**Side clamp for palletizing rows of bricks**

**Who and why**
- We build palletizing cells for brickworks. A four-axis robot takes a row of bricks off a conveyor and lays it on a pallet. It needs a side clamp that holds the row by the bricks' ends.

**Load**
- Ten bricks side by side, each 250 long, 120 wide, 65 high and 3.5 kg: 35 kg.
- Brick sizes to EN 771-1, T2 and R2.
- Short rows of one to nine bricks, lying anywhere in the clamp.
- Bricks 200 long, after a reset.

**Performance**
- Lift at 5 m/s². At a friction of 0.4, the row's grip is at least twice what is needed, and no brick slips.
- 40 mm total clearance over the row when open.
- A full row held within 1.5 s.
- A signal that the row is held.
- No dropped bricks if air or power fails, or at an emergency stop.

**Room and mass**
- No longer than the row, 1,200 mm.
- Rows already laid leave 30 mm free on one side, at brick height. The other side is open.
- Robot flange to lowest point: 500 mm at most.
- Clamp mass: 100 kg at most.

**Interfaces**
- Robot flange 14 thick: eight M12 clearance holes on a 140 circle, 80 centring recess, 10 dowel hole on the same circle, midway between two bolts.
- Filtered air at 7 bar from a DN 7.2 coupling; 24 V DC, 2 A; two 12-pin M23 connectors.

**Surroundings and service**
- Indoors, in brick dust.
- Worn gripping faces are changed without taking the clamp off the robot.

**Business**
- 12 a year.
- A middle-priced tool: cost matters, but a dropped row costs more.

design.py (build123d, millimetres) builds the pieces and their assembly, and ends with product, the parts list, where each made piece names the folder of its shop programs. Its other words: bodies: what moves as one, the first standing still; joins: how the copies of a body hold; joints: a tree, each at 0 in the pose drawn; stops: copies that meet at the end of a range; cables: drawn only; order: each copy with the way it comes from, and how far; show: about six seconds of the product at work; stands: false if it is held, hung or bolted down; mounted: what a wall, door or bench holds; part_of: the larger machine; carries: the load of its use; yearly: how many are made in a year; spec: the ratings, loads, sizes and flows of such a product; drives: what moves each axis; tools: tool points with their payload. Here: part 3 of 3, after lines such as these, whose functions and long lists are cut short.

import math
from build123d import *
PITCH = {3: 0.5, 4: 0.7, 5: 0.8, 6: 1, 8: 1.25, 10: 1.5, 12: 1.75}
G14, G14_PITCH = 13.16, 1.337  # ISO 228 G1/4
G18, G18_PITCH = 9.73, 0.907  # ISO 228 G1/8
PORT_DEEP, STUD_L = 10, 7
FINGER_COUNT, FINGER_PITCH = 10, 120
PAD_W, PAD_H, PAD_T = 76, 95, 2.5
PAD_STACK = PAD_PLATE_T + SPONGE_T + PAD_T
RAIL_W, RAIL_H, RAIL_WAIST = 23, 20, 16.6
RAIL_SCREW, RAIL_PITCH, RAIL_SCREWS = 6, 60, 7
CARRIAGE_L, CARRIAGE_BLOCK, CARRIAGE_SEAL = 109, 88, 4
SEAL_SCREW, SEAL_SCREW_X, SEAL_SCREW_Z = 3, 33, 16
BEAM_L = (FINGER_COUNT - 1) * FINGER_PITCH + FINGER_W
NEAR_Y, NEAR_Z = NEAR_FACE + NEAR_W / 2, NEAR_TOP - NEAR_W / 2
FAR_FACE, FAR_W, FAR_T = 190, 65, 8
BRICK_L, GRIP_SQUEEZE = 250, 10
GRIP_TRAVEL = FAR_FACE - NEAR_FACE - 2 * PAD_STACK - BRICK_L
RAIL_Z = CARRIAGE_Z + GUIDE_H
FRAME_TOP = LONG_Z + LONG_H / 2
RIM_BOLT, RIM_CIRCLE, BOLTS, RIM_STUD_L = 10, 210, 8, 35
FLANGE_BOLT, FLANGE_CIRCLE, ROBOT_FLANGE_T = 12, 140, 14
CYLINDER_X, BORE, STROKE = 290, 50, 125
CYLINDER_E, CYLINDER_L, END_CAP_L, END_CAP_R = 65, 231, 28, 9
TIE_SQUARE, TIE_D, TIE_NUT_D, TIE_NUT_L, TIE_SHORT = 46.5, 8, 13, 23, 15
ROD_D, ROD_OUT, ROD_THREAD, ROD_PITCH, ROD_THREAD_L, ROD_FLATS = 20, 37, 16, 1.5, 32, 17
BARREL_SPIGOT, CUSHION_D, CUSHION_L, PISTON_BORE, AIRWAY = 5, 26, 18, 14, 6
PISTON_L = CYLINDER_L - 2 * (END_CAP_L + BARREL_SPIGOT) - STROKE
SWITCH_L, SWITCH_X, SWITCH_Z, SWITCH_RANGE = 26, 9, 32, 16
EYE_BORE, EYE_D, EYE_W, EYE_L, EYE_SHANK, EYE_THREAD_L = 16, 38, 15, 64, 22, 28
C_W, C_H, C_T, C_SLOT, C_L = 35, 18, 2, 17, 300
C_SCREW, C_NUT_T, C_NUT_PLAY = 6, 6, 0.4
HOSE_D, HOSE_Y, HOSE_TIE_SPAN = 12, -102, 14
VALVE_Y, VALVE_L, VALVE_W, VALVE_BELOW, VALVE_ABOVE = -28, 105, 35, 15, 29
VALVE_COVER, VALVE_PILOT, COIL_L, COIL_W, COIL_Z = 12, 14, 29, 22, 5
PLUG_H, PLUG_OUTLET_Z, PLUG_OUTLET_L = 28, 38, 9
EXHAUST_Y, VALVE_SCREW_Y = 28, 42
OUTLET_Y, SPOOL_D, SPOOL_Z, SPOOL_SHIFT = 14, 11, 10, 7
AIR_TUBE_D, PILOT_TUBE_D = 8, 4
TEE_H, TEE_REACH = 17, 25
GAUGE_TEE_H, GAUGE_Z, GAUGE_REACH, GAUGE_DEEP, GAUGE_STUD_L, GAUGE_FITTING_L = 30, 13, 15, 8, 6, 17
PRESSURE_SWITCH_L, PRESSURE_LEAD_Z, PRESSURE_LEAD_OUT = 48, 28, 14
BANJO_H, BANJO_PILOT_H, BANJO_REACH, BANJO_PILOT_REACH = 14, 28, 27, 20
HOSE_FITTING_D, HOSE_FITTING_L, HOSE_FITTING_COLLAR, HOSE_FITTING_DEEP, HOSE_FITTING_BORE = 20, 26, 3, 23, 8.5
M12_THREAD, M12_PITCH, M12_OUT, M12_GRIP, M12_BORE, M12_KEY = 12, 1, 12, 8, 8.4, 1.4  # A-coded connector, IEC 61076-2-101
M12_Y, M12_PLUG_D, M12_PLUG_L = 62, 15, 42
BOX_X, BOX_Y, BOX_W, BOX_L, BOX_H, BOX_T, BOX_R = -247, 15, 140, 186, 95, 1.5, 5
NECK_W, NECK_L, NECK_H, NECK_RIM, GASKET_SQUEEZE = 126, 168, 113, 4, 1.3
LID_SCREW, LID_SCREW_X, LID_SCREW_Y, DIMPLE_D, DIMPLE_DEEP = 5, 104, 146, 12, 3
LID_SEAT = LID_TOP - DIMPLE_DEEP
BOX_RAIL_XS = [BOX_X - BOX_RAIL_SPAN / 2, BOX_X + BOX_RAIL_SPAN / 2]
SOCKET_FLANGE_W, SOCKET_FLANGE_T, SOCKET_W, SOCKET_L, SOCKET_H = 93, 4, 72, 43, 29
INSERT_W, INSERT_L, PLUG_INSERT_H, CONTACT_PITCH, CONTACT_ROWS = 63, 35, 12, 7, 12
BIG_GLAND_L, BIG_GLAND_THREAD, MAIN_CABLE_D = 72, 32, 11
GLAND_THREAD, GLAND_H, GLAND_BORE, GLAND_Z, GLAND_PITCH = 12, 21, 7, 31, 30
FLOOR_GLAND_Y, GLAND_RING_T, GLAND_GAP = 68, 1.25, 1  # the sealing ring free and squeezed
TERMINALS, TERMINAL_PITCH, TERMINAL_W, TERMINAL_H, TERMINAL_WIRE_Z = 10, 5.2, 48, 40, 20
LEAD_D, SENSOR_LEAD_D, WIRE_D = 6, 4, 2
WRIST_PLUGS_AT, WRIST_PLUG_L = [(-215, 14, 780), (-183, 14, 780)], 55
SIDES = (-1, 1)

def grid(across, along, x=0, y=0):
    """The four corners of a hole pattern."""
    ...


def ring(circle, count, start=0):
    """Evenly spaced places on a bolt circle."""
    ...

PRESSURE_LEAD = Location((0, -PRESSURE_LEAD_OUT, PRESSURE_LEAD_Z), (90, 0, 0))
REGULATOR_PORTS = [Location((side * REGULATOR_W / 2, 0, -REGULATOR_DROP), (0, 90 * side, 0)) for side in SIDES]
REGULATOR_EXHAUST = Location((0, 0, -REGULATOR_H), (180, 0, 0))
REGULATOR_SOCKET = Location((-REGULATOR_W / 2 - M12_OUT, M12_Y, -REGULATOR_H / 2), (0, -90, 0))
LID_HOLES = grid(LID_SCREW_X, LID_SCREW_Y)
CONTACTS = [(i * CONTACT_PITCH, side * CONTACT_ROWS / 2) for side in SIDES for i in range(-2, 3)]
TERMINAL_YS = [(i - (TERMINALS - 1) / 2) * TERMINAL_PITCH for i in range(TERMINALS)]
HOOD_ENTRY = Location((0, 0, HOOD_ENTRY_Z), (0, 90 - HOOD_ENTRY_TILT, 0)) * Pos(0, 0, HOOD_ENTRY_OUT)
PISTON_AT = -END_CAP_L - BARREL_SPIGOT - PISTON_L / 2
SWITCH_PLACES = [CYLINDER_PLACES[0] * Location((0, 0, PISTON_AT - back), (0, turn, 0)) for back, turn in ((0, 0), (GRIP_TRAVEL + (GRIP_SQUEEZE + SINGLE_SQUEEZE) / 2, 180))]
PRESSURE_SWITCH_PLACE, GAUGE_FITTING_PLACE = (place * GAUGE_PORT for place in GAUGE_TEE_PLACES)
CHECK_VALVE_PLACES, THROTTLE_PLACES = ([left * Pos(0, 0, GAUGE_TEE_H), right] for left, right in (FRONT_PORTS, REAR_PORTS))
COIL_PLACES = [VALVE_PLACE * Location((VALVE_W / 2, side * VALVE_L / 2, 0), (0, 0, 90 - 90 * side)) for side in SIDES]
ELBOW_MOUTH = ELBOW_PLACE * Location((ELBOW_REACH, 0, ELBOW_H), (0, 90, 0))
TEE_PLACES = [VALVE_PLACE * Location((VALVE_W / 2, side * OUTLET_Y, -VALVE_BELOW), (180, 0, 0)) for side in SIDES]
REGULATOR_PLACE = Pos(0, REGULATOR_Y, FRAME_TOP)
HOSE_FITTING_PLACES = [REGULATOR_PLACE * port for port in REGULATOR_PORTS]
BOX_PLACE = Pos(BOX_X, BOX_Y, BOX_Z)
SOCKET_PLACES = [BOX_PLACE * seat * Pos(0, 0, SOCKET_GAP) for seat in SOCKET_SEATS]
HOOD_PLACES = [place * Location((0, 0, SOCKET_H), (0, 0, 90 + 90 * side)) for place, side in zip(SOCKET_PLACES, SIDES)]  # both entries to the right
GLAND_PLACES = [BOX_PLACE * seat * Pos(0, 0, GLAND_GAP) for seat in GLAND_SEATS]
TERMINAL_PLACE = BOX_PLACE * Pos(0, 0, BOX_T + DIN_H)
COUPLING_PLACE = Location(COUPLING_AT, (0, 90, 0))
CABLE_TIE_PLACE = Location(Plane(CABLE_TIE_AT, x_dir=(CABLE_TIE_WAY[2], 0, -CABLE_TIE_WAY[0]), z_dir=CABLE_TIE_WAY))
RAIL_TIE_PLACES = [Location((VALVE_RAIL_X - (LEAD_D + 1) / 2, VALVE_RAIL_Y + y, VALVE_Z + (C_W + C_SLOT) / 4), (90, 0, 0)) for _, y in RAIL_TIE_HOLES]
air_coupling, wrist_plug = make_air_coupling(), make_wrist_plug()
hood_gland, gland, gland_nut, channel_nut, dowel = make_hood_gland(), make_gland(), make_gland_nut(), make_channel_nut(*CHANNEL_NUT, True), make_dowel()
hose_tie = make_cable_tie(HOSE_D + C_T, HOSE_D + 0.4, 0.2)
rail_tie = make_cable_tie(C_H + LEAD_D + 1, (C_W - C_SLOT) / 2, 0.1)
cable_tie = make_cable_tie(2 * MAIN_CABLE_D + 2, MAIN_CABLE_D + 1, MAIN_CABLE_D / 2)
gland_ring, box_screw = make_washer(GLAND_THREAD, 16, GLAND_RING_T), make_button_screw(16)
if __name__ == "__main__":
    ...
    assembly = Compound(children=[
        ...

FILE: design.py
        *[place * Rot(180, 0, 0) * gland_ring for place in GLAND_PLACES],  # Gland ring
        *[place * Pos(0, 0, -GLAND_GAP - BOX_T) * gland_nut for place in GLAND_PLACES],  # Gland nut
        *[Location(at) * wrist_plug for at in WRIST_PLUGS_AT],  # Wrist plug
        *[Location((x, HOSE_Y, FRAME_TOP + (C_T - HOSE_D) / 2), (0, -90, 0)) * hose_tie for x in BOX_RAIL_XS],  # Hose tie
        *[place * rail_tie for place in RAIL_TIE_PLACES],  # Rail tie
        CABLE_TIE_PLACE * cable_tie,  # Cable tie-1
    ])


# ---------------------------------------------------------------- the product

ABOVE, BELOW, FRONT, REAR, LEFT, RIGHT = [0, 0, 1], [0, 0, -1], [0, -1, 0], [0, 1, 0], [-1, 0, 0], [1, 0, 0]


def along(place, *depths):
    """Points on the axis of a fitting or gland, passed in the order given."""
    way = Plane(place).z_dir * (1 if depths[-1] > depths[0] else -1)
    return [((place * Pos(0, 0, depth)).position, way) for depth in depths]


def cable(d, finish, *points):
    """A run on the frame; a point without a direction takes it from its neighbours."""
    places = [Vector(p if len(p) == 3 else p[0]) for p in points]
    ways = [Vector(p[1]) if len(p) == 2 else (places[i + 1] - places[i]).normalized() + (places[i] - places[i - 1]).normalized() for i, p in enumerate(points)]
    return {"d": d, "finish": finish, "through": [["frame", [round(v, 2) for v in p], [round(v, 3) for v in w.normalized()]] for p, w in zip(places, ways)]}


BLUE_HOSE, BLACK_HOSE, GREY_SHEATH, BLACK_SHEATH = "#2f7fc4 plastic", "#2b2d33 plastic", "#8d9096 plastic", "black rubber"
CORES = ("brown plastic", "blue plastic", "white plastic")
HOSE_Z, LEAD_RUN_Y, LEAD_RUN_Z = FRAME_TOP - HOSE_D / 2, 100, 378
TEE_OUTLETS = [[tee * Location((0, 0, TEE_H), (0, 90 * side, 0)) for side in SIDES] for tee in TEE_PLACES]
CLOSING_INLETS, OPENING_INLETS = ([port * Location((0, 0, BANJO_H), (-90, 0, 0)) for port in ports] for ports in (CHECK_VALVE_PLACES, THROTTLE_PLACES))
COIL_OUTLETS = [place * Location((0, VALVE_COVER + VALVE_PILOT + COIL_L, PLUG_OUTLET_Z), (-90, 0, 0)) for place in COIL_PLACES]
RAIL_TIE_EYES = [place * Pos(-C_H / 2, 0, 0) for place in RAIL_TIE_PLACES]
SWITCH_OUTLETS = [place * Location((SWITCH_X, SWITCH_Z, -SWITCH_L / 2), (180, 0, 0)) for place in SWITCH_PLACES]
GLAND_TAIL, HOOD_TAIL = -14, -16  # where a cable's sheath ends, inside the box and inside a hood
TERMINAL_MOUTHS = [[TERMINAL_PLACE * Location((side * TERMINAL_W / 2, y, TERMINAL_WIRE_Z), (0, 90 * side, 0)) for y in TERMINAL_YS] for side in SIDES]
GLAND_TERMINALS = [(0, 1), (4, 1), (8, 9), (2, 3), (6, 7)]
REGULATOR_MOUTHS = [TERMINAL_MOUTHS[1][2], TERMINAL_MOUTHS[0][1], TERMINAL_MOUTHS[1][5]]  # 24 V, 0 V and set point
HOSE_SEATED, HOSE_STRAIGHT, HOSE_RISE_X = HOSE_FITTING_L - HOSE_FITTING_DEEP + 1, HOSE_FITTING_L + 2 * HOSE_D, 160
SOCKET_TERMINALS = [(0, 1, 4, 5), (2, 3, 6, 7, 8, 9)]
SOCKET_CONTACTS = [CONTACTS[:len(SOCKET_TERMINALS[0])], CONTACTS[-len(SOCKET_TERMINALS[1]):]]


def tee_end(tee, side):
    return along(TEE_OUTLETS[tee][side], TEE_REACH - 14, TEE_REACH + 1)


def gland_end(i):
    return along(GLAND_PLACES[i], GLAND_H + 1, GLAND_TAIL)


def main_cable(i, loop, rise):
    tied = CABLE_TIE_PLACE * Pos(SIDES[i] * (MAIN_CABLE_D + 1) / 2, 0, 0)
    return cable(MAIN_CABLE_D, GREY_SHEATH, *along(HOOD_PLACES[i] * HOOD_ENTRY, HOOD_TAIL, BIG_GLAND_L), *loop, *along(tied, -5, 5), rise, *along(Pos(WRIST_PLUGS_AT[i]), -2, 16))


def field_core(i, k):
    """From the end of a lead in the box to its terminal."""
    start = along(GLAND_PLACES[i] * Pos(0, SIDES[k] * WIRE_D / 2, 0), GLAND_TAIL + 1, GLAND_TAIL)[1]
    mouth = TERMINAL_MOUTHS[1][GLAND_TERMINALS[i][k]]
    arch = [(start[0] + Vector(22, 0, 32 + 3 * k), RIGHT), tuple(mouth.position + Vector(24, start[0].Y / 5 - mouth.position.Y / 5, 16))] if start[1].Z > 0.5 else []
    return cable(WIRE_D, CORES[k], start, *arch, *along(mouth, 1, -8))


def regulator_core(k, *bow):
    """From the end of the regulator's lead to its terminal, by way of points in the box."""
    start = along(GLAND_PLACES[5] * Pos(*ring(LEAD_D / 2, len(CORES))[k]), GLAND_TAIL + 1, GLAND_TAIL)[1]
    return cable(WIRE_D, CORES[k], start, *[tuple(BOX_PLACE.position + point) for point in bow], *along(REGULATOR_MOUTHS[k], 1, -8))


def socket_core(i, k):
    """From a contact of a socket to its terminal."""
    contact, mouth = SOCKET_PLACES[i] * Pos(*SOCKET_CONTACTS[i][k]), TERMINAL_MOUTHS[0][SOCKET_TERMINALS[i][k]]
    bow = mouth.position + Vector(-20 - 2 * k, SIDES[i] * 14, 14)
    return cable(WIRE_D, CORES[k % 2], *along(contact, 6, -4), tuple(bow), *along(mouth, 1, -8))


def hood_core(i, k):
    """From the end of a main cable to a contact of its plug."""
    start = along(HOOD_PLACES[i] * HOOD_ENTRY, HOOD_TAIL + 1, HOOD_TAIL)[1]
    return cable(WIRE_D, CORES[k % 2], start, *along(SOCKET_PLACES[i] * Pos(*SOCKET_CONTACTS[i][k], SOCKET_H), PLUG_INSERT_H + 1, PLUG_INSERT_H - 6))


# Air: 7 bar from the robot's wrist, by the blue hose to the regulator, and 6 bar at most from there to port 1 of the valve. Port 2 feeds both rod sides (closing)
# through the piloted check valves, port 4 both piston sides (opening) and the check valves' pilots; 3 and 5 are silenced.
# Supply: one rail, 24 V DC, 2 A, fused in the robot's controller.
# Front connector: closing coil (3 W, output 1) on terminal 1, opening coil (3 W, output 2) on 5, their 0 V on 2; grey leads.
# Rear connector: pressure switch (input 1, 4 to 20 mA) on 3 and 4, rear cylinder switch (input 2) on 7 and 8, front cylinder switch (input 3, open) on 9 and 10; black leads.
# Regulator (4 W): 24 V on terminal 3, 0 V on 2, set point (output 3, 4 to 20 mA, front connector) on 6; black lead. Two cores in one clamp share a twin ferrule.
# The coils' cable takes contacts 1 to 4 of its hood and its wrist plug, the switches' cable 5 to 10 of its own; the other contacts
# stay empty, so that crossed hoods or plugs close no circuit and read as no grip.
# The pressure switch reads the pressure across the left piston, behind check valve and throttle.
# The rear cylinder switch is closed from where the jaw stands on a full row to where it stands on a single brick, and so not on a jam, nor when the jaw is empty.
# The jaw closes only once the conveyor's two sensors agree on the count and input 1 shows that the regulator is down at 1.5 bar, which is the grip for a single brick. When it stands,
# the regulator adds 0.5 bar for each further brick counted into the row, so that only a full row gets the whole 6 bar.
# If the jaw runs on past the rear cylinder switch meanwhile, bricks are missing: the rise stops and the jaw opens.
# The robot lifts and travels only while input 1 shows nine tenths of the set point and input 2 is on; a broken lead reads as no grip.
# More than 0.5 bar above the set point is a fault: the robot sets down what it carries, and the clamp stays locked until fingers and guides are checked.
# The set point is lowered only once the jaw is open, as the check valves would hold the old pressure and show a false fault.
# Its emergency stop cuts both coils; the valve stays where it is. If the air or the regulator fails the check valves keep the grip,
# and their manual vents let it off for service.
cables = [
    cable(
        HOSE_D, BLUE_HOSE, *along(ELBOW_MOUTH, -18, 4),
        (275, -37, 442), (297, -69, 415), (282, -94, 393), ((236, HOSE_Y, HOSE_Z), LEFT), ((HOSE_RISE_X, HOSE_Y, HOSE_Z), LEFT),
        *along(HOSE_FITTING_PLACES[1], HOSE_STRAIGHT, HOSE_SEATED),
    ),
    cable(
        HOSE_D, BLUE_HOSE, *along(HOSE_FITTING_PLACES[0], HOSE_SEATED, HOSE_STRAIGHT), ((-HOSE_RISE_X, HOSE_Y, HOSE_Z), LEFT), ((-335, HOSE_Y, HOSE_Z), LEFT),
        (-398, -100, 397), (-437, -94, 427), (-456, -84, 477), (-453, -70, 546), (-434, -54, 623), (-401, -40, 689), (-357, -28, 728), (-296, -21, 744),
        *along(COUPLING_PLACE, -6, 16),
    ),
    cable(AIR_TUBE_D, BLACK_HOSE, *tee_end(0, 0), (116, -14, 369), (0, 18, 345), (-140, 42, 310), (-195, 66, 290), *along(CLOSING_INLETS[0], BANJO_REACH + 1, 12)),
    cable(AIR_TUBE_D, BLACK_HOSE, *tee_end(0, 1), (264, -23, 359), (254, 40, 305), *along(CLOSING_INLETS[1], BANJO_REACH + 1, 12)),
    cable(AIR_TUBE_D, BLACK_HOSE, *tee_end(1, 0), (115, 30, 368), (0, 62, 352), (-150, 72, 328), ((-200, 125, 316), REAR), ((-208, 200, 312), REAR), *along(OPENING_INLETS[0], BANJO_REACH + 1, 12)),
    cable(AIR_TUBE_D, BLACK_HOSE, *tee_end(1, 1), (264, 9, 364), (248, 70, 328), ((240, 125, 316), REAR), ((240, 200, 312), REAR), *along(OPENING_INLETS[1], BANJO_REACH + 1, 12)),
    *[cable(PILOT_TUBE_D, BLUE_HOSE, ((rear * Pos(0, 12, BANJO_PILOT_H)).position, FRONT), ((front * Pos(0, -12, BANJO_PILOT_H)).position, FRONT)) for front, rear in zip(CHECK_VALVE_PLACES, THROTTLE_PLACES)],
    cable(PILOT_TUBE_D, BLUE_HOSE, along(GAUGE_FITTING_PLACE, 4, GAUGE_FITTING_L)[0], along(PRESSURE_SWITCH_PLACE, PRESSURE_SWITCH_L, PRESSURE_SWITCH_L - 10)[1]),
    main_cable(0, [(-100, -184, 462), (-96, -200, 422), (-116, -208, 382), (-150, -212, 355), (-191, -212, 347), (-234, -208, 359), (-270, -200, 390), (-290, -186, 436), (-297, -160, 487), (-296, -128, 532)], (-245, -12, 685)),
    main_cable(1, [(-87, 198, 506), (-96, 174, 554), (-156, 152, 562), (-200, 137, 552), (-248, 124, 536), (-291, 129, 512), (-333, 116, 494), (-351, 70, 487), (-338, 10, 506), (-300, -47, 555)], (-222, -4, 680)),
    cable(
        LEAD_D, GREY_SHEATH, *along(COIL_OUTLETS[0], -6, PLUG_OUTLET_L + 1), (194, -165, 440), (174, -165, 428), *along(RAIL_TIE_EYES[0], 27, -4),
        (158, -20, 412), (151, 45, 396), (126, 82, 381), ((90, LEAD_RUN_Y - 8, LEAD_RUN_Z), LEFT), ((-98, LEAD_RUN_Y - 8, LEAD_RUN_Z), LEFT),
        (-130, 80, 394), (-131, 50, 426), (-128, 4, 438), *gland_end(0),
    ),
    cable(
        LEAD_D, GREY_SHEATH, *along(COIL_OUTLETS[1], -6, PLUG_OUTLET_L + 1), (220, 151, 447), ((192, 190, 431), (-9, 0, -3)), *along(RAIL_TIE_EYES[1], -23, 4),
        (156, 106, 406), (135, 96, 386), ((95, LEAD_RUN_Y, LEAD_RUN_Z), LEFT), ((-104, LEAD_RUN_Y, LEAD_RUN_Z), LEFT),
        (-142, 97, 396), (-141, 77, 429), (-129, 33, 440), *gland_end(1),
    ),
    cable(
        SENSOR_LEAD_D, BLACK_SHEATH, *along(SWITCH_OUTLETS[0], -4, 2), ((-262, 212, 318), RIGHT), ((-242, 192, 320), FRONT), ((-246, 125, 320), FRONT),
        (-214, 94, 332), (-175, 100, 372), (-159, 100, 410), (-140, 80, 440), ((-134, 65, 442), FRONT), *gland_end(2),
    ),
    cable(SENSOR_LEAD_D, BLACK_SHEATH, *along(PRESSURE_SWITCH_PLACE * PRESSURE_LEAD, -6, 2), ((-210, 162, 272), (0, -9, -4)), ((-214, 115, 267), FRONT), (-230, 60, 278), (-240, 0, 312), (-246, -42, 352), *gland_end(3)),
    cable(SENSOR_LEAD_D, BLACK_SHEATH, *along(SWITCH_OUTLETS[1], -4, 2), ((-298, 180, 324), FRONT), ((-286, 130, 324), (4, -9, 0)), (-254, 88, 342), *gland_end(4)),
    cable(LEAD_D, BLACK_SHEATH, *along(REGULATOR_PLACE * REGULATOR_SOCKET * Pos(0, 0, M12_PLUG_L - M12_GRIP), -10, 2), (-130, -42, 352), ((-190, -53, 346), LEFT), *gland_end(5)),
    regulator_core(0, (36, -59, 25), (42, -28, 23)), regulator_core(1, (6, -54, 27), (-30, -46, 27), (-41, -29, 28)), regulator_core(2, (28, -52, 23), (45, -14, 18)),
    *[field_core(i, k) for i in range(len(GLAND_TERMINALS)) for k in (0, 1)],
    *[core(i, k) for core in (socket_core, hood_core) for i in (0, 1) for k in range(len(SOCKET_TERMINALS[i]))],
]


def copies(name, last, first=1):
    return [f"{name}-{i}" for i in range(first, last + 1)]


def made(name, material, finish, **more):
    return {name: {"folder": name.lower().replace(" ", "_"), "material": material, "finish": finish, **more}}


def bought(name, what, material, finish, grams, **more):
    return {name: {"bought": what, "material": material, "finish": finish, "grams": grams, **more}}


def thread(male, d, pitch, start, end):
    return {"male": male, "d": d, "pitch": pitch, "from": list(start), "to": list(end)}


def put(names, way=None, travel=60, **more):
    return {"put": [names] if isinstance(names, str) else names, **({"from": way, "travel": travel} if way else {}), **more}


STEEL, FINGER_STEEL, PIN_STEEL, ALUMINIUM, EXTRUSION = "mild steel S235", "spring steel", "steel C45", "aluminium 6061-T6", "aluminium 6063-T6"
YELLOW, BLACK, ZINC, BOX_GREY, CAST_GREY = "#e3c128 paint", "blackened steel", "zinc steel", "#c6c5c8 paint", "#8e9094 paint"
CYLINDER = "ISO 15552 tie-rod air cylinder 50 x 125, magnetic piston, cushioned, 1178 N at 6 bar"
CARRIAGE = "profile rail carriage 25, long, flanged, with end seals, 36.8 kN, static moment 848 N m"
ROD_EYE = "female rod end M16 x 1.5, bore 16, 28.5 kN"
VALVE = "pneumatic solenoid valve 5/2, G1/4, two coils 24 V DC 3 W, with suppressor plugs, switching from 0.1 MPa"
ELBOW = "push-in elbow G1/4, 12 mm tube, metal, swivelling, 10 bar"
SOCKET = "heavy-duty connector size 10B, bulkhead housing with gasket, cover and 10-pole insert, 16 A"
HOOD = "heavy-duty connector plug size 10B, side-entry hood M32 with 10-pole insert, 16 A"
LID = "lid with foam gasket for steel terminal box 140 x 186, IP65"
GLAND = "nylon cable gland with long dome and sealing ring, M12 x 1.5, for 3.5 to 7 mm cable"
TIE = "nylon cable tie, 4.8 wide, tail cut off"
STUD = [thread(True, G14, G14_PITCH, (0, 0, 0), (0, 0, -STUD_L))]
GAUGE_STUD = [thread(True, G18, G18_PITCH, (0, 0, 0), (0, 0, -GAUGE_STUD_L))]
CAP_PORT = [thread(False, G14, G14_PITCH, (CYLINDER_E / 2, 0, -END_CAP_L / 2), (CYLINDER_E / 2 - PORT_DEEP, 0, -END_CAP_L / 2))]
ROD_SHOULDER = ROD_OUT + STROKE - PISTON_AT
PISTON_THREAD = PISTON_BORE, ROD_PITCH, (0, 0, -PISTON_L / 2 - CUSHION_L), (0, 0, 0)
FINGERS = 2 * FINGER_COUNT
AIR_BAR, PAYLOAD, LIFT_ACCELERATION = 6, 35, 5  # bar, kg, m/s2
SUPPLY_BAR = AIR_BAR + 1  # the regulator's pilots need 1 bar over its highest set point
# both cylinders together: they pull the jaw shut with the ring round the rod, and push it open with the whole piston
CLOSING_FORCE, OPENING_FORCE = (round(2 * AIR_BAR / 10 * math.pi / 4 * (BORE**2 - rod**2)) for rod in (ROD_D, 0))
# the seals take a twentieth; with a friction of 0.4 to 0.65 the pads then hold 2.9 to 4.7 times the whole row's pull as it is lifted
GRIP_FORCE = round(0.95 * CLOSING_FORCE)

pieces = {
    **made("Long tube", STEEL, YELLOW), **made("Frame cap", STEEL, YELLOW), **made("Cross tube", STEEL, YELLOW),
    **made("Rail seat", STEEL, YELLOW), **made("Centre plate", STEEL, YELLOW), **made("Brace", STEEL, YELLOW),
    **made("Plain seat", STEEL, YELLOW), **made("Tube boss", STEEL, YELLOW), **made("Tube sleeve", STEEL, YELLOW), **made("Stiffener", STEEL, YELLOW),
    **made("Near beam", STEEL, YELLOW), **made("Beam cap", STEEL, YELLOW), **made("Backing strip", STEEL, "steel"),
    **made("Carriage pad", STEEL, YELLOW), **made("Far beam", STEEL, YELLOW), **made("Cylinder lug", STEEL, ZINC),
    **made("Carriage ledge", STEEL, YELLOW), **made("Clevis pad", STEEL, YELLOW), **made("Lug shelf", STEEL, YELLOW), **made("Stiffener cap", STEEL, YELLOW),
    **made("Finger", FINGER_STEEL, YELLOW), **made("Pad plate", STEEL, ZINC), **made("Pad sponge", "foam", "#8a5a48 rubber"), **made("Pad", "rubber NR", "#8f4a38 rubber"),
    **made("Stop strip", STEEL, ZINC), **made("Clevis", ALUMINIUM, "aluminium"), **made("Clevis pin", PIN_STEEL, ZINC),
    **made("Adapter", ALUMINIUM, "anodised aluminium"),
    **made("Box rail", EXTRUSION, "aluminium"), **made("Valve rail", EXTRUSION, "aluminium"),
    **bought("Guide rail", "profile rail 25, 380 long", "bearing steel", "ground steel", 1200),

    **bought("Carriage", CARRIAGE, "bearing steel", BLACK, 880, threads=[thread(False, SEAL_SCREW, PITCH[SEAL_SCREW], (x, y, SEAL_SCREW_Z), (x, y - math.copysign(2 * CARRIAGE_SEAL, y), SEAL_SCREW_Z)) for x, y in grid(SEAL_SCREW_X, CARRIAGE_L - 2 * CARRIAGE_SEAL)]),
    **bought("Seal screw", CARRIAGE, "steel", BLACK, 0.8, threads=[thread(True, SEAL_SCREW, PITCH[SEAL_SCREW], (0, 0, 0), (0, 0, -10))]),
    **bought("Carriage seal", CARRIAGE, "pom", "#a3202a plastic", 5),
    **bought("Cylinder front cap", CYLINDER, "aluminium", "#9a9a98 paint", 300, threads=CAP_PORT),
    **bought("Cylinder rear cap", CYLINDER, "aluminium", "#b4b4b8 paint", 280, threads=CAP_PORT),
    **bought("Cylinder barrel", CYLINDER, "aluminium", "anodised aluminium", 195),
    **bought("Tie rod", CYLINDER, "stainless steel", "stainless steel", 79, threads=[thread(True, TIE_D, PITCH[TIE_D], (0, 0, side * (CYLINDER_L / 2 - TIE_SHORT)), (0, 0, side * (CYLINDER_L / 2 - 2 * TIE_SHORT))) for side in SIDES]),
    **bought("Tie nut", CYLINDER, "steel", ZINC, 14, threads=[thread(False, TIE_D, PITCH[TIE_D], (0, 0, 0), (0, 0, TIE_NUT_L))]),
    **bought("Rod bush", CYLINDER, "bronze", "bronze", 17),
    **bought("Rod wiper", CYLINDER, "polyurethane", "green plastic", 3),
    **bought("Piston rod", CYLINDER, "chromed steel C45", "chrome", 570, threads=[thread(True, ROD_THREAD, ROD_PITCH, (0, 0, ROD_SHOULDER), (0, 0, ROD_SHOULDER + ROD_THREAD_L)), thread(True, *PISTON_THREAD)]),
    **bought("Piston", CYLINDER, "aluminium", "aluminium", 185, threads=[thread(False, *PISTON_THREAD)]),
    **bought("Piston seal", CYLINDER, "polyurethane", "blue plastic", 4),
    **bought("Guide ring", CYLINDER, "pom", "white plastic", 3),
    **bought("Piston magnet", CYLINDER, "ferrite", "black", 15),
    **bought("Rod eye", ROD_EYE, "zinc steel", ZINC, 157, threads=[thread(False, ROD_THREAD, ROD_PITCH, (0, 0, -EYE_L), (0, 0, EYE_THREAD_L - EYE_L))]),
    **bought("Rod eye ball", ROD_EYE, "bearing steel", "chrome", 53),
    **bought("Cylinder switch", f"reed cylinder switch 24 V 0.1 A, two-wire, closed over {SWITCH_RANGE} mm of stroke, with tie-rod clamp", "pa6", "black plastic", 15),
    **bought("Check valve", "pilot-operated check valve with flow control G1/4, 8 mm tube, 4 mm pilot, manual vent, swivelling, 1 to 10 bar", "brass", "black plastic", 55, threads=STUD),
    **bought("Throttle", "one-way flow control G1/4, 8 mm tube, 4 mm branch, swivelling, 10 bar", "brass", "black plastic", 45, threads=STUD),
    **bought("Valve body", VALVE, "aluminium", "aluminium", 350, threads=[
        *[thread(False, G14, G14_PITCH, (VALVE_W / 2, i * EXHAUST_Y, VALVE_ABOVE), (VALVE_W / 2, i * EXHAUST_Y, VALVE_ABOVE - PORT_DEEP)) for i in (-1, 0, 1)],
        *[thread(False, G14, G14_PITCH, (VALVE_W / 2, side * OUTLET_Y, -VALVE_BELOW), (VALVE_W / 2, side * OUTLET_Y, PORT_DEEP - VALVE_BELOW)) for side in SIDES]]),
    **bought("Valve spool", VALVE, "aluminium", "aluminium", 9),
    **bought("Valve coil", VALVE, "pa6 over copper", "black plastic", 95),
    **bought("Coil plug", VALVE, "pa6", "dark grey plastic", 20),
    **bought("Supply elbow", ELBOW, "brass", "nickel", 45, threads=STUD),
    **bought("Elbow collar", ELBOW, "pom", "red plastic", 1),
    **bought("Silencer", "flat sintered bronze silencer G1/4", "brass", "brass", 14, threads=STUD),
    **bought("Outlet tee", "push-in branch tee G1/4, 8 mm tubes, swivelling, 10 bar", "brass", "black plastic", 28, threads=STUD),
    **bought("Gauge tee", "male-female run tee G1/4 with swivelling G1/8 branch, 10 bar", "brass", "nickel", 45, threads=STUD + [
        thread(False, G14, G14_PITCH, (0, 0, GAUGE_TEE_H), (0, 0, GAUGE_TEE_H - PORT_DEEP)),
        thread(False, G18, G18_PITCH, (0, GAUGE_REACH, GAUGE_Z), (0, GAUGE_REACH - GAUGE_DEEP, GAUGE_Z))]),
    **bought("Gauge fitting", "push-in pneumatic fitting G1/8, 4 mm tube, straight, 10 bar", "brass", "nickel", 13, threads=GAUGE_STUD),
    **bought("Pressure switch", "electronic differential pressure switch G1/8 and 4 mm tube, 10 bar either way, 24 V, two-wire, with 4 to 20 mA output", "brass", "black plastic", 70, threads=GAUGE_STUD),
    **bought("Pressure regulator", f"proportional pressure regulator G1/4, relieving, inlet {SUPPLY_BAR} to 8 bar, outlet 0.1 to {AIR_BAR} bar, 1000 l/min, 24 V DC 4 W, set point 4 to 20 mA, IP65", "aluminium", "aluminium", 350, threads=[
        *[thread(False, G14, G14_PITCH, port.position, (port * Pos(0, 0, -PORT_DEEP)).position) for port in (*REGULATOR_PORTS, REGULATOR_EXHAUST)],
        thread(True, M12_THREAD, M12_PITCH, REGULATOR_SOCKET.position, (REGULATOR_SOCKET * Pos(0, 0, -M12_OUT)).position)]),
    **bought("Hose fitting", "push-in pneumatic fitting G1/4, 12 mm tube, straight, 10 bar", "brass", "nickel", 41, threads=STUD),
    **bought("Regulator plug", "moulded female cable plug M12, A-coded, 3 poles, 4 A, IP67", "polyurethane", "black plastic", 15, threads=[thread(False, M12_THREAD, M12_PITCH, (0, 0, 0), (0, 0, -M12_GRIP))]),
    **bought("Air coupling", "quick air coupling DN 7.2, push-in for 12 mm tube, 10 bar", "brass", "nickel", 150),
    **bought("Junction box", "steel terminal box 140 x 186 x 117 with cut-outs, IP65", "steel", BOX_GREY, 1150, threads=[thread(False, LID_SCREW, PITCH[LID_SCREW], (x, y, LID_SEAT - BOX_T), (x, y, NECK_H - 6)) for x, y in LID_HOLES]),
    **bought("Box lid", LID, "steel", BOX_GREY, 400),
    **bought("Lid gasket", LID, "foam", "black", 3),
    **bought("Terminal rail", "top-hat rail EN 60715 35 x 7.5, 100 long", "steel", ZINC, 35),
    **bought("Terminal row", "DIN rail terminal block, 10 poles, 2.5 mm2, 24 A, with end clamps", "pa66", "grey plastic", 95),
    **bought("Socket housing", SOCKET, "aluminium", CAST_GREY, 85),
    **bought("Socket gasket", SOCKET, "rubber NBR", "black rubber", 2),
    **bought("Socket cover", SOCKET, "aluminium", CAST_GREY, 55),
    **bought("Socket lever", "locking lever for connector size 10B", "steel", ZINC, 30),
    **bought("Socket insert", SOCKET, "pc", "light grey plastic", 60),
    **bought("Hood", HOOD, "aluminium", CAST_GREY, 150, threads=[thread(False, BIG_GLAND_THREAD, 1.5, HOOD_ENTRY.position, (HOOD_ENTRY * Pos(0, 0, -7)).position)]),
    **bought("Plug insert", HOOD, "pc", "light grey plastic", 50),
    **bought("Hood gland", "cable gland M32 x 1.5 with reducer, cable 9 to 13 mm, nylon, IP68", "pa6", "#dcd6d2 plastic", 60, threads=[thread(True, BIG_GLAND_THREAD, 1.5, (0, 0, 0), (0, 0, -6))]),
    **bought("Gland", GLAND, "pa6", "light grey plastic", 4, threads=[thread(True, GLAND_THREAD, 1.5, (0, 0, 0), (0, 0, -8))]),
    **bought("Gland ring", GLAND, "rubber NBR", "black rubber", 0.1),
    **bought("Gland nut", "gland locknut M12 x 1.5, nylon", "pa6", "light grey plastic", 1, threads=[thread(False, GLAND_THREAD, 1.5, (0, 0, 0), (0, 0, -5))]),
    **bought("Wrist plug", "circular cable plug M23, 12 pins, keyed, 8 A", "brass", "nickel", 85),
    **bought("Hose tie", TIE, "pa66", "natural white nylon", 1),
    **bought("Rail tie", TIE, "pa66", "natural white nylon", 1),
    **bought("Cable tie", TIE, "pa66", "natural white nylon", 1),
    **bought("Channel nut", "sliding nut M6 for C-rail 35 x 18", "steel", ZINC, 50, threads=[thread(False, C_SCREW, PITCH[C_SCREW], (0, 0, C_T - C_NUT_PLAY / 2), (0, 0, -C_NUT_T))]),
    **bought("Valve rail nut", "flat sliding nut M6, 13.6 x 20", "steel", ZINC, 11, threads=[thread(False, C_SCREW, PITCH[C_SCREW], (0, 0, 0), (0, 0, -C_NUT_T))]),
    # every screw and nut but the lid's is set with medium-strength thread locker
    "Finger screw": {"bought": "ISO10642 M8x20", "finish": BLACK},
    "Far finger screw": {"bought": "ISO10642 M8x16", "finish": BLACK},
    "Pad screw": {"bought": "ISO10642 M6x10", "finish": BLACK},
    "Brace screw": {"bought": "ISO10642 M8x16", "finish": ZINC},
    "Rail screw": {"bought": "ISO4762 M6x30", "finish": ZINC},
    "Carriage screw": {"bought": "ISO4762 M6x25", "finish": BLACK},
    "Clevis screw": {"bought": "ISO4762 M6x12", "finish": BLACK},
    "Cylinder screw": {"bought": "ISO4762 M8x30", "finish": BLACK},
    "Foot screw": {"bought": "ISO4762 M8x20", "finish": BLACK},
    "Valve screw": {"bought": "ISO4762 M6x50", "finish": ZINC},
    "Valve rail screw": {"bought": "ISO4762 M6x70", "finish": ZINC},
    "Socket screw": {"bought": "ISO4762 M4x12", "finish": ZINC},
    "Rim bolt": {"bought": "ISO4017 M10x20", "finish": BLACK},
    "Rim stud": {"bought": "ISO4026 M10x35", "finish": BLACK},
    "Rim nut": {"bought": "ISO4032 M10", "finish": ZINC},
    "Regulator stud": {"bought": "ROD M6x60", "finish": ZINC},
    "Regulator nut": {"bought": "ISO4032 M6", "finish": ZINC},
    "Flange bolt": {"bought": "ISO4017 M12x35", "finish": BLACK, "hosted": True},  # it passes through the robot's flange and screws into the adapter
    "Button screw": {"bought": "ISO7380 M6x12", "finish": ZINC},
    "Box screw": {"bought": "ISO7380 M6x16", "finish": ZINC},
    "Lid screw": {"bought": "ISO7045 M5x10", "finish": ZINC},
    "Terminal rail screw": {"bought": "ISO7045 M4x8", "finish": ZINC},
    "Rod nut": {"bought": "ISO4035 M16x1.5", "finish": ZINC},
    "Small nut": {"bought": "ISO4032 M4", "finish": ZINC},
    "Clinch nut": {"bought": "CLINCH M6", "finish": ZINC},
    "Cylinder washer": {"bought": "ISO7089 M8", "finish": ZINC},
    # these three seal the screws that pass through the box
    "Floor washer": {"bought": "NYLON M6"},
    "Lid washer": {"bought": "NYLON M5"},
    "Small washer": {"bought": "NYLON M4"},
    "Retaining clip": {"bought": "DIN6799 12", "finish": BLACK},
    "Dowel": {"bought": "ISO2338 10x20"},
}


def strip_nuts(i):
    return copies("Clinch nut", RAIL_SCREWS * i, RAIL_SCREWS * (i - 1) + 1)


def carriage_unit(i):
    return [f"Carriage-{i}", *copies("Carriage seal", 2 * i, 2 * i - 1), *copies("Seal screw", 4 * i, 4 * i - 3)]


def piston_unit(i):
    return [f"Piston rod-{i}", f"Piston-{i}", f"Guide ring-{i}", f"Piston magnet-{i}", *copies("Piston seal", 2 * i, 2 * i - 1)]


def cylinder_unit(i):
    return [f"{name}-{i}" for name in ("Cylinder front cap", "Cylinder barrel", "Cylinder rear cap", "Rod bush", "Rod wiper")] + copies("Tie rod", 4 * i, 4 * i - 3) + copies("Tie nut", 8 * i, 8 * i - 7) + piston_unit(i)


def cylinder_steps(i, *fittings):
    """Dresses a cylinder on the bench and pushes it in from the rear, until its cap meets the lug and its eye lies in the clevis."""
    steps = [put(cylinder_unit(i)), *fittings, put(f"Rod nut-{i}", FRONT), put([f"Rod eye-{i}", f"Rod eye ball-{i}"], FRONT)]
    return [{"group": f"cylinder {i}", "steps": steps}, put(f"@cylinder {i}", REAR, 360)]


def finger_steps(first, screw, outward):
    """Hangs one jaw's fingers on its beam; outward is the side that the screw heads are on."""
    last, inward = first + FINGER_COUNT - 1, [-v for v in outward]
    return [
        put(copies("Finger", last, first), outward), put(copies(screw, 4 * FINGER_COUNT), outward),
        put(copies("Pad plate", last, first), inward), put(copies("Pad screw", 4 * last, 4 * first - 3), outward),
        put(copies("Pad sponge", last, first), inward), put(copies("Pad", last, first), inward),
    ]


def connector_steps(i, outward):
    return [
        put([f"Socket {part}-{i}" for part in ("housing", "gasket", "cover", "insert")], outward),
        put(copies("Socket screw", 4 * i, 4 * i - 3), outward, 120),
        put(copies("Small nut", 4 * i + 2, 4 * i - 1), path=[[-45 * v for v in outward], [0, 0, 130]]),
    ]


def hood_steps(i, outward):
    entry = Plane(HOOD_PLACES[i - 1] * HOOD_ENTRY).z_dir
    return [
        put([f"Hood-{i}", f"Plug insert-{i}"], outward, 120), put(f"Socket lever-{i}", path=[[0, 0, -33], [130 * v for v in outward]]),
        put(f"Hood gland-{i}", path=[list(10 * entry), [130 * v for v in outward]]),
    ]


product = {
    "name": "Palletizing side clamp for a row of bricks",
    "yearly": 12,
    "part_of": "palletizing robot",
    "stands": False,
    "mounted": ["Adapter-1", "Air coupling-1"],  # the robot's wrist holds these, and the two wrist plugs as well
    "pieces": pieces,
    "bodies": {
        "frame": ["Adapter-1"],  # with the valve's spool and the connectors' levers and covers, which move within their units
        "jaw": [
            "Near beam-1", "Backing strip-1", *copies("Beam cap", 2), *copies("Carriage pad", 2), *copies("Carriage ledge", 2), *copies("Clevis pad", 2),
            *carriage_unit(1), *carriage_unit(2), *copies("Carriage screw", 8),
            *copies("Finger", FINGER_COUNT), *copies("Pad plate", FINGER_COUNT), *copies("Pad sponge", FINGER_COUNT), *copies("Pad", FINGER_COUNT),
            *copies("Finger screw", 4 * FINGER_COUNT), *copies("Pad screw", 4 * FINGER_COUNT),
            *copies("Clevis", 2), *copies("Clevis screw", 8), *copies("Clevis pin", 2), *copies("Retaining clip", 2),
            *copies("Rod eye", 2), *copies("Rod eye ball", 2), *copies("Rod nut", 2), *piston_unit(1), *piston_unit(2),
        ],
    },
    "joins": [
        # MAG welds, made before the seats are machined; their beads are left off
        *[[f"Long tube-{i}", other, "weld"] for i in (1, 2) for other in (f"Tube sleeve-{i}", *copies("Tube boss", 2 * i, 2 * i - 1))],
        *[[f"Long tube-{i}", other, "weld"] for i in (1, 2) for other in ("Cross tube-1", "Cross tube-2", "Centre plate-1", *copies("Frame cap", 2 * i, 2 * i - 1))],
        ["Cross tube-1", "Rail seat-1", "weld"], ["Cross tube-2", "Plain seat-1", "weld"],
        # both beams are straightened after welding, until their finger faces lie within 0.25 each
        ["Near beam-1", "Backing strip-1", "weld"],  # by ten plug welds, while the finger screws draw the tapped strip against the wall
        *[["Near beam-1", f"{name}-{i}", "weld"] for name in ("Beam cap", "Carriage ledge", "Carriage pad", "Clevis pad") for i in (1, 2)],
        *[[f"Carriage ledge-{i}", f"Carriage pad-{i}", "weld"] for i in (1, 2)],
        *[["Far beam-1", shelf, "weld"] for shelf in copies("Lug shelf", 2)],
        ["Far beam-1", "Stiffener-1", "weld"],  # stitched 40 in every 100 along both edges, so that the beam stays straight
        # the caps are welded into the angle first; the stiffener's last stitches run on round its ends, across the caps
        *[[other, cap, "weld"] for cap in copies("Stiffener cap", 2) for other in ("Far beam-1", "Stiffener-1")],
        # the braces are tacked at a trial fit before painting, screwed to the far jaw on its rails; the order has them with the frame
        *[[f"Cross tube-{i}", f"Brace-{i}", "weld"] for i in (1, 2)],
        # tread, sponge and blasted plate are bonded with contact cement, and are changed as one when worn
        *[[f"Pad sponge-{i}", f"{other}-{i}", "glue"] for i in range(1, FINGERS + 1) for other in ("Pad plate", "Pad")],
        *[[dowel, "Adapter-1", "press"] for dowel in copies("Dowel", 2)],
        *[[nut, f"Stop strip-{i}", "press"] for i in (1, 2) for nut in strip_nuts(i)],
        ["Cylinder switch-1", "Tie rod-4", "clamp"], ["Cylinder switch-2", "Tie rod-2", "clamp"],
        ["Terminal row-1", "Terminal rail-1", "snap"],
        # a lever turns on the housing's pegs and goes over centre on the hood's
        *[[f"Socket lever-{i}", f"{other}-{i}", "snap"] for i in (1, 2) for other in ("Socket housing", "Hood")],
        # cable ties lock by their ratchets
        *[[f"Hose tie-{i}", f"Box rail-{i}", "tie"] for i in (1, 2)],
        *[[tie, "Valve rail-1", "tie"] for tie in copies("Rail tie", 2)],
    ],
    "joints": [{"name": "close", "type": "slide", "on": "frame", "moves": "jaw", "at": [0, NEAR_Y, RAIL_Z - RAIL_H / 2], "axis": [0, 1, 0], "range": [0, STROKE]}],
    "stops": [
        {"joint": "close", "at": 0, "between": ["Piston-1", "Cylinder front cap-1"]},
        {"joint": "close", "at": STROKE, "between": ["Piston-1", "Cylinder rear cap-1"]},
    ],
    "drives": [{"joint": "close", "by": ["Cylinder barrel-1", "Piston-1"], "rated": CLOSING_FORCE, "peak": OPENING_FORCE, "speed": 200}],  # rated closing, peak opening
    "tools": [{"on": "Far beam-1", "at": [0, FAR_FACE - PAD_STACK - BRICK_L / 2, PAD_H / 2], "payload_kg": PAYLOAD}],
    "carries": [
        {"on": copies("Pad", FINGERS), "newtons": round(PAYLOAD * (9.81 + LIFT_ACCELERATION))},
        {"on": copies("Pad", FINGER_COUNT), "newtons": CLOSING_FORCE, "way": FRONT},
        {"on": copies("Pad", FINGERS, FINGER_COUNT + 1), "newtons": CLOSING_FORCE, "way": REAR},
    ],
    "cables": cables,
    "order": [
        put("Long tube-1"), put(copies("Cross tube", 2), BELOW), put("Long tube-2", ABOVE), put([*copies("Tube boss", 4), *copies("Tube sleeve", 2)], ABOVE, 70),
        put(["Frame cap-1", "Frame cap-3"], LEFT), put(["Frame cap-2", "Frame cap-4"], RIGHT),
        put("Centre plate-1", ABOVE), put(["Rail seat-1", "Plain seat-1"], BELOW), put("Brace-1", LEFT), put("Brace-2", RIGHT),
        *[{"group": f"strip {i}", "steps": [put(f"Stop strip-{i}"), put(strip_nuts(i), ABOVE)]} for i in (1, 2)],
        put("@strip 1", FRONT, 420), put("@strip 2", FRONT, 420), put(copies("Guide rail", 2), BELOW), put(copies("Rail screw", 2 * RAIL_SCREWS), BELOW),
        {"group": "regulator", "steps": [put("Pressure regulator-1"), put("Hose fitting-1", LEFT), put("Hose fitting-2", RIGHT), put("Silencer-3", BELOW), put("Regulator plug-1", LEFT)]},
        put(copies("Regulator stud", 2), BELOW), put("@regulator", BELOW, 100), put(copies("Regulator nut", 2), BELOW),
        put("Valve rail-1", ABOVE), put("Channel nut-1", FRONT, 120), put("Channel nut-2", REAR, 180),
        put("Valve rail nut-1", FRONT, 30), put("Valve rail nut-2", REAR, 30), put(copies("Valve rail screw", 2), BELOW, 75),
        # the near beam's caps go on last, once it is machined and its chips are blown out
        {"group": "near beam", "steps": [
            put("Near beam-1"), put("Backing strip-1", RIGHT, 1200), put(copies("Carriage ledge", 2), REAR),
            put(copies("Carriage pad", 2), ABOVE), put(copies("Clevis pad", 2), ABOVE), put("Beam cap-1", LEFT), put("Beam cap-2", RIGHT),
            put(carriage_unit(1), ABOVE), put(carriage_unit(2), ABOVE), put(copies("Carriage screw", 8), ABOVE),
            put(copies("Clevis", 2), ABOVE), put(copies("Clevis screw", 8), ABOVE),
        ]},
        # The left rail is tight against its shoulder, the right one still floats on loose screws. The bare beam is run on
        # off its carriages' plastic dummy rails, and each screw of the right rail is tightened as the carriage uncovers it.
        put("@near beam", REAR, 420),
        {"group": "far beam", "steps": [
            put("Far beam-1"), put(copies("Lug shelf", 2), BELOW), put(copies("Stiffener cap", 2), [0, -1, -1]), put("Stiffener-1", [0, -1, -1]),
            put(copies("Cylinder lug", 2), ABOVE), put(copies("Foot screw", 4), BELOW),
            put(carriage_unit(3), ABOVE), put(carriage_unit(4), ABOVE), put(copies("Carriage screw", 16, 9), ABOVE),
        ]},
        # The far carriages float on loose screws as they are run on. The beam goes 100 past its place, where all eight
        # screws are open from above; they are tightened there with both beams parallel, and it is drawn back under the braces.
        put("@far beam", REAR, 420), put(copies("Brace screw", 4), ABOVE, 100),
        *cylinder_steps(
            1, put(copies("Gauge tee", 2), RIGHT), put("Pressure switch-1", REAR, 30), put("Gauge fitting-1", FRONT, 30),
            put(["Check valve-1", "Throttle-1"], RIGHT), put(copies("Cylinder switch", 2), ABOVE),
        ),
        *cylinder_steps(2, put(["Check valve-2", "Throttle-2"], LEFT)),
        put(copies("Cylinder washer", 4), FRONT, 40), put(copies("Cylinder screw", 4), FRONT, 40),
        put("Clevis pin-1", RIGHT), put("Clevis pin-2", LEFT),
        put(copies("Retaining clip", 2), path=[[0, 0, 22], [0, -120, 0]]),
        *finger_steps(1, "Finger screw", FRONT), *finger_steps(FINGER_COUNT + 1, "Far finger screw", REAR),
        {"group": "valve", "steps": [
            put(["Valve body-1", "Valve spool-1", *copies("Valve coil", 2), *copies("Coil plug", 2)]),
            put(copies("Silencer", 2), ABOVE), put(["Supply elbow-1", "Elbow collar-1"], ABOVE),
            put(copies("Outlet tee", 2), BELOW),
        ]},
        put("@valve", path=[[20, 0, 0], [0, 0, 160]]), put(copies("Valve screw", 2), RIGHT),
        put(copies("Box rail", 2), ABOVE), put(["Channel nut-3", "Channel nut-5"], FRONT, 150), put(["Channel nut-4", "Channel nut-6"], REAR, 120),
        put(copies("Button screw", 4), ABOVE),
        {"group": "terminals", "steps": [put("Terminal rail-1"), put("Terminal row-1", ABOVE)]},
        {"group": "box", "steps": [
            put("Junction box-1"), *[put([f"Gland-{i}", f"Gland ring-{i}"], RIGHT if i < 4 else BELOW) for i in range(1, 7)],
            put(copies("Gland nut", 3), LEFT, 15), put(copies("Gland nut", 6, 4), ABOVE, 15),
            *connector_steps(1, FRONT), *connector_steps(2, REAR),
            put("@terminals", ABOVE, 130), put(copies("Terminal rail screw", 2), ABOVE, 130), put(copies("Small washer", 2), BELOW), put(copies("Small nut", 2), BELOW),
        ]},
        put("@box", ABOVE, 100), put(copies("Floor washer", 4), ABOVE, 130), put(copies("Box screw", 4), ABOVE, 130),
        put(["Box lid-1", "Lid gasket-1"], ABOVE), put(copies("Lid washer", 4), ABOVE), put(copies("Lid screw", 4), ABOVE),
        put(copies("Hose tie", 2), in_place="tied"), put(copies("Rail tie", 2), in_place="tied"),
        {"group": "adapter", "steps": [put("Adapter-1"), put("Dowel-1", BELOW), put("Dowel-2", ABOVE)]},
        put(copies("Rim stud", 2), ABOVE), put("@adapter", ABOVE), put([*copies("Rim bolt", 6), *copies("Rim nut", 2)], ABOVE), put(copies("Flange bolt", BOLTS), ABOVE),
        *hood_steps(1, FRONT), *hood_steps(2, REAR),
        put("Air coupling-1", LEFT), put(copies("Wrist plug", 2), ABOVE), put("Cable tie-1", in_place="tied"),
    ],
    "show": [
        {"move": {"close": GRIP_TRAVEL}, "seconds": 0.8}, {"move": {"close": GRIP_TRAVEL}, "seconds": 1.2}, {"move": {"close": 0}, "seconds": 0.8},
        {"move": {"close": STROKE}, "seconds": 1.2}, {"move": {"close": STROKE}, "seconds": 0.8}, {"move": {"close": 0}, "seconds": 1.2},
    ],
    "spec": {
        "grams": 82000,
        "volts": 24,
        "size": [BEAM_L, None, None],
        "mates": [["Adapter-1", f"PCD {FLANGE_CIRCLE}"]],
        "work": [{"drive": "close", "by": "fluid", "out": "close", "travel": STROKE, "newtons": GRIP_FORCE, "rated": CLOSING_FORCE}],
        "loads": [
            # should the regulator stick open, the last two bricks of a batch share the grip of the whole supply
            *[{"on": plate, "newtons": round(CLOSING_FORCE / 2 * SUPPLY_BAR / AIR_BAR), "way": way} for plate, way in (("Pad plate-1", FRONT), (f"Pad plate-{FINGERS}", REAR))],
            {"on": "Clevis-1", "newtons": OPENING_FORCE / 2, "way": FRONT}, {"in": "Cylinder barrel-1", "bar": SUPPLY_BAR},
        ],
        "flows": [
            {"of": "air", "bar": SUPPLY_BAR, "in": list(along(HOSE_FITTING_PLACES[0], HOSE_FITTING_L - 2)[0][0]), "out": list(along(HOSE_FITTING_PLACES[1], HOSE_FITTING_L - 2)[0][0]), "bore": AIRWAY},
            {"of": "air", "bar": AIR_BAR, "in": list(along(ELBOW_MOUTH, -2)[0][0]), "out": list(along(TEE_OUTLETS[1][0], TEE_REACH - 2)[0][0]), "bore": 3},
        ],
    },
}
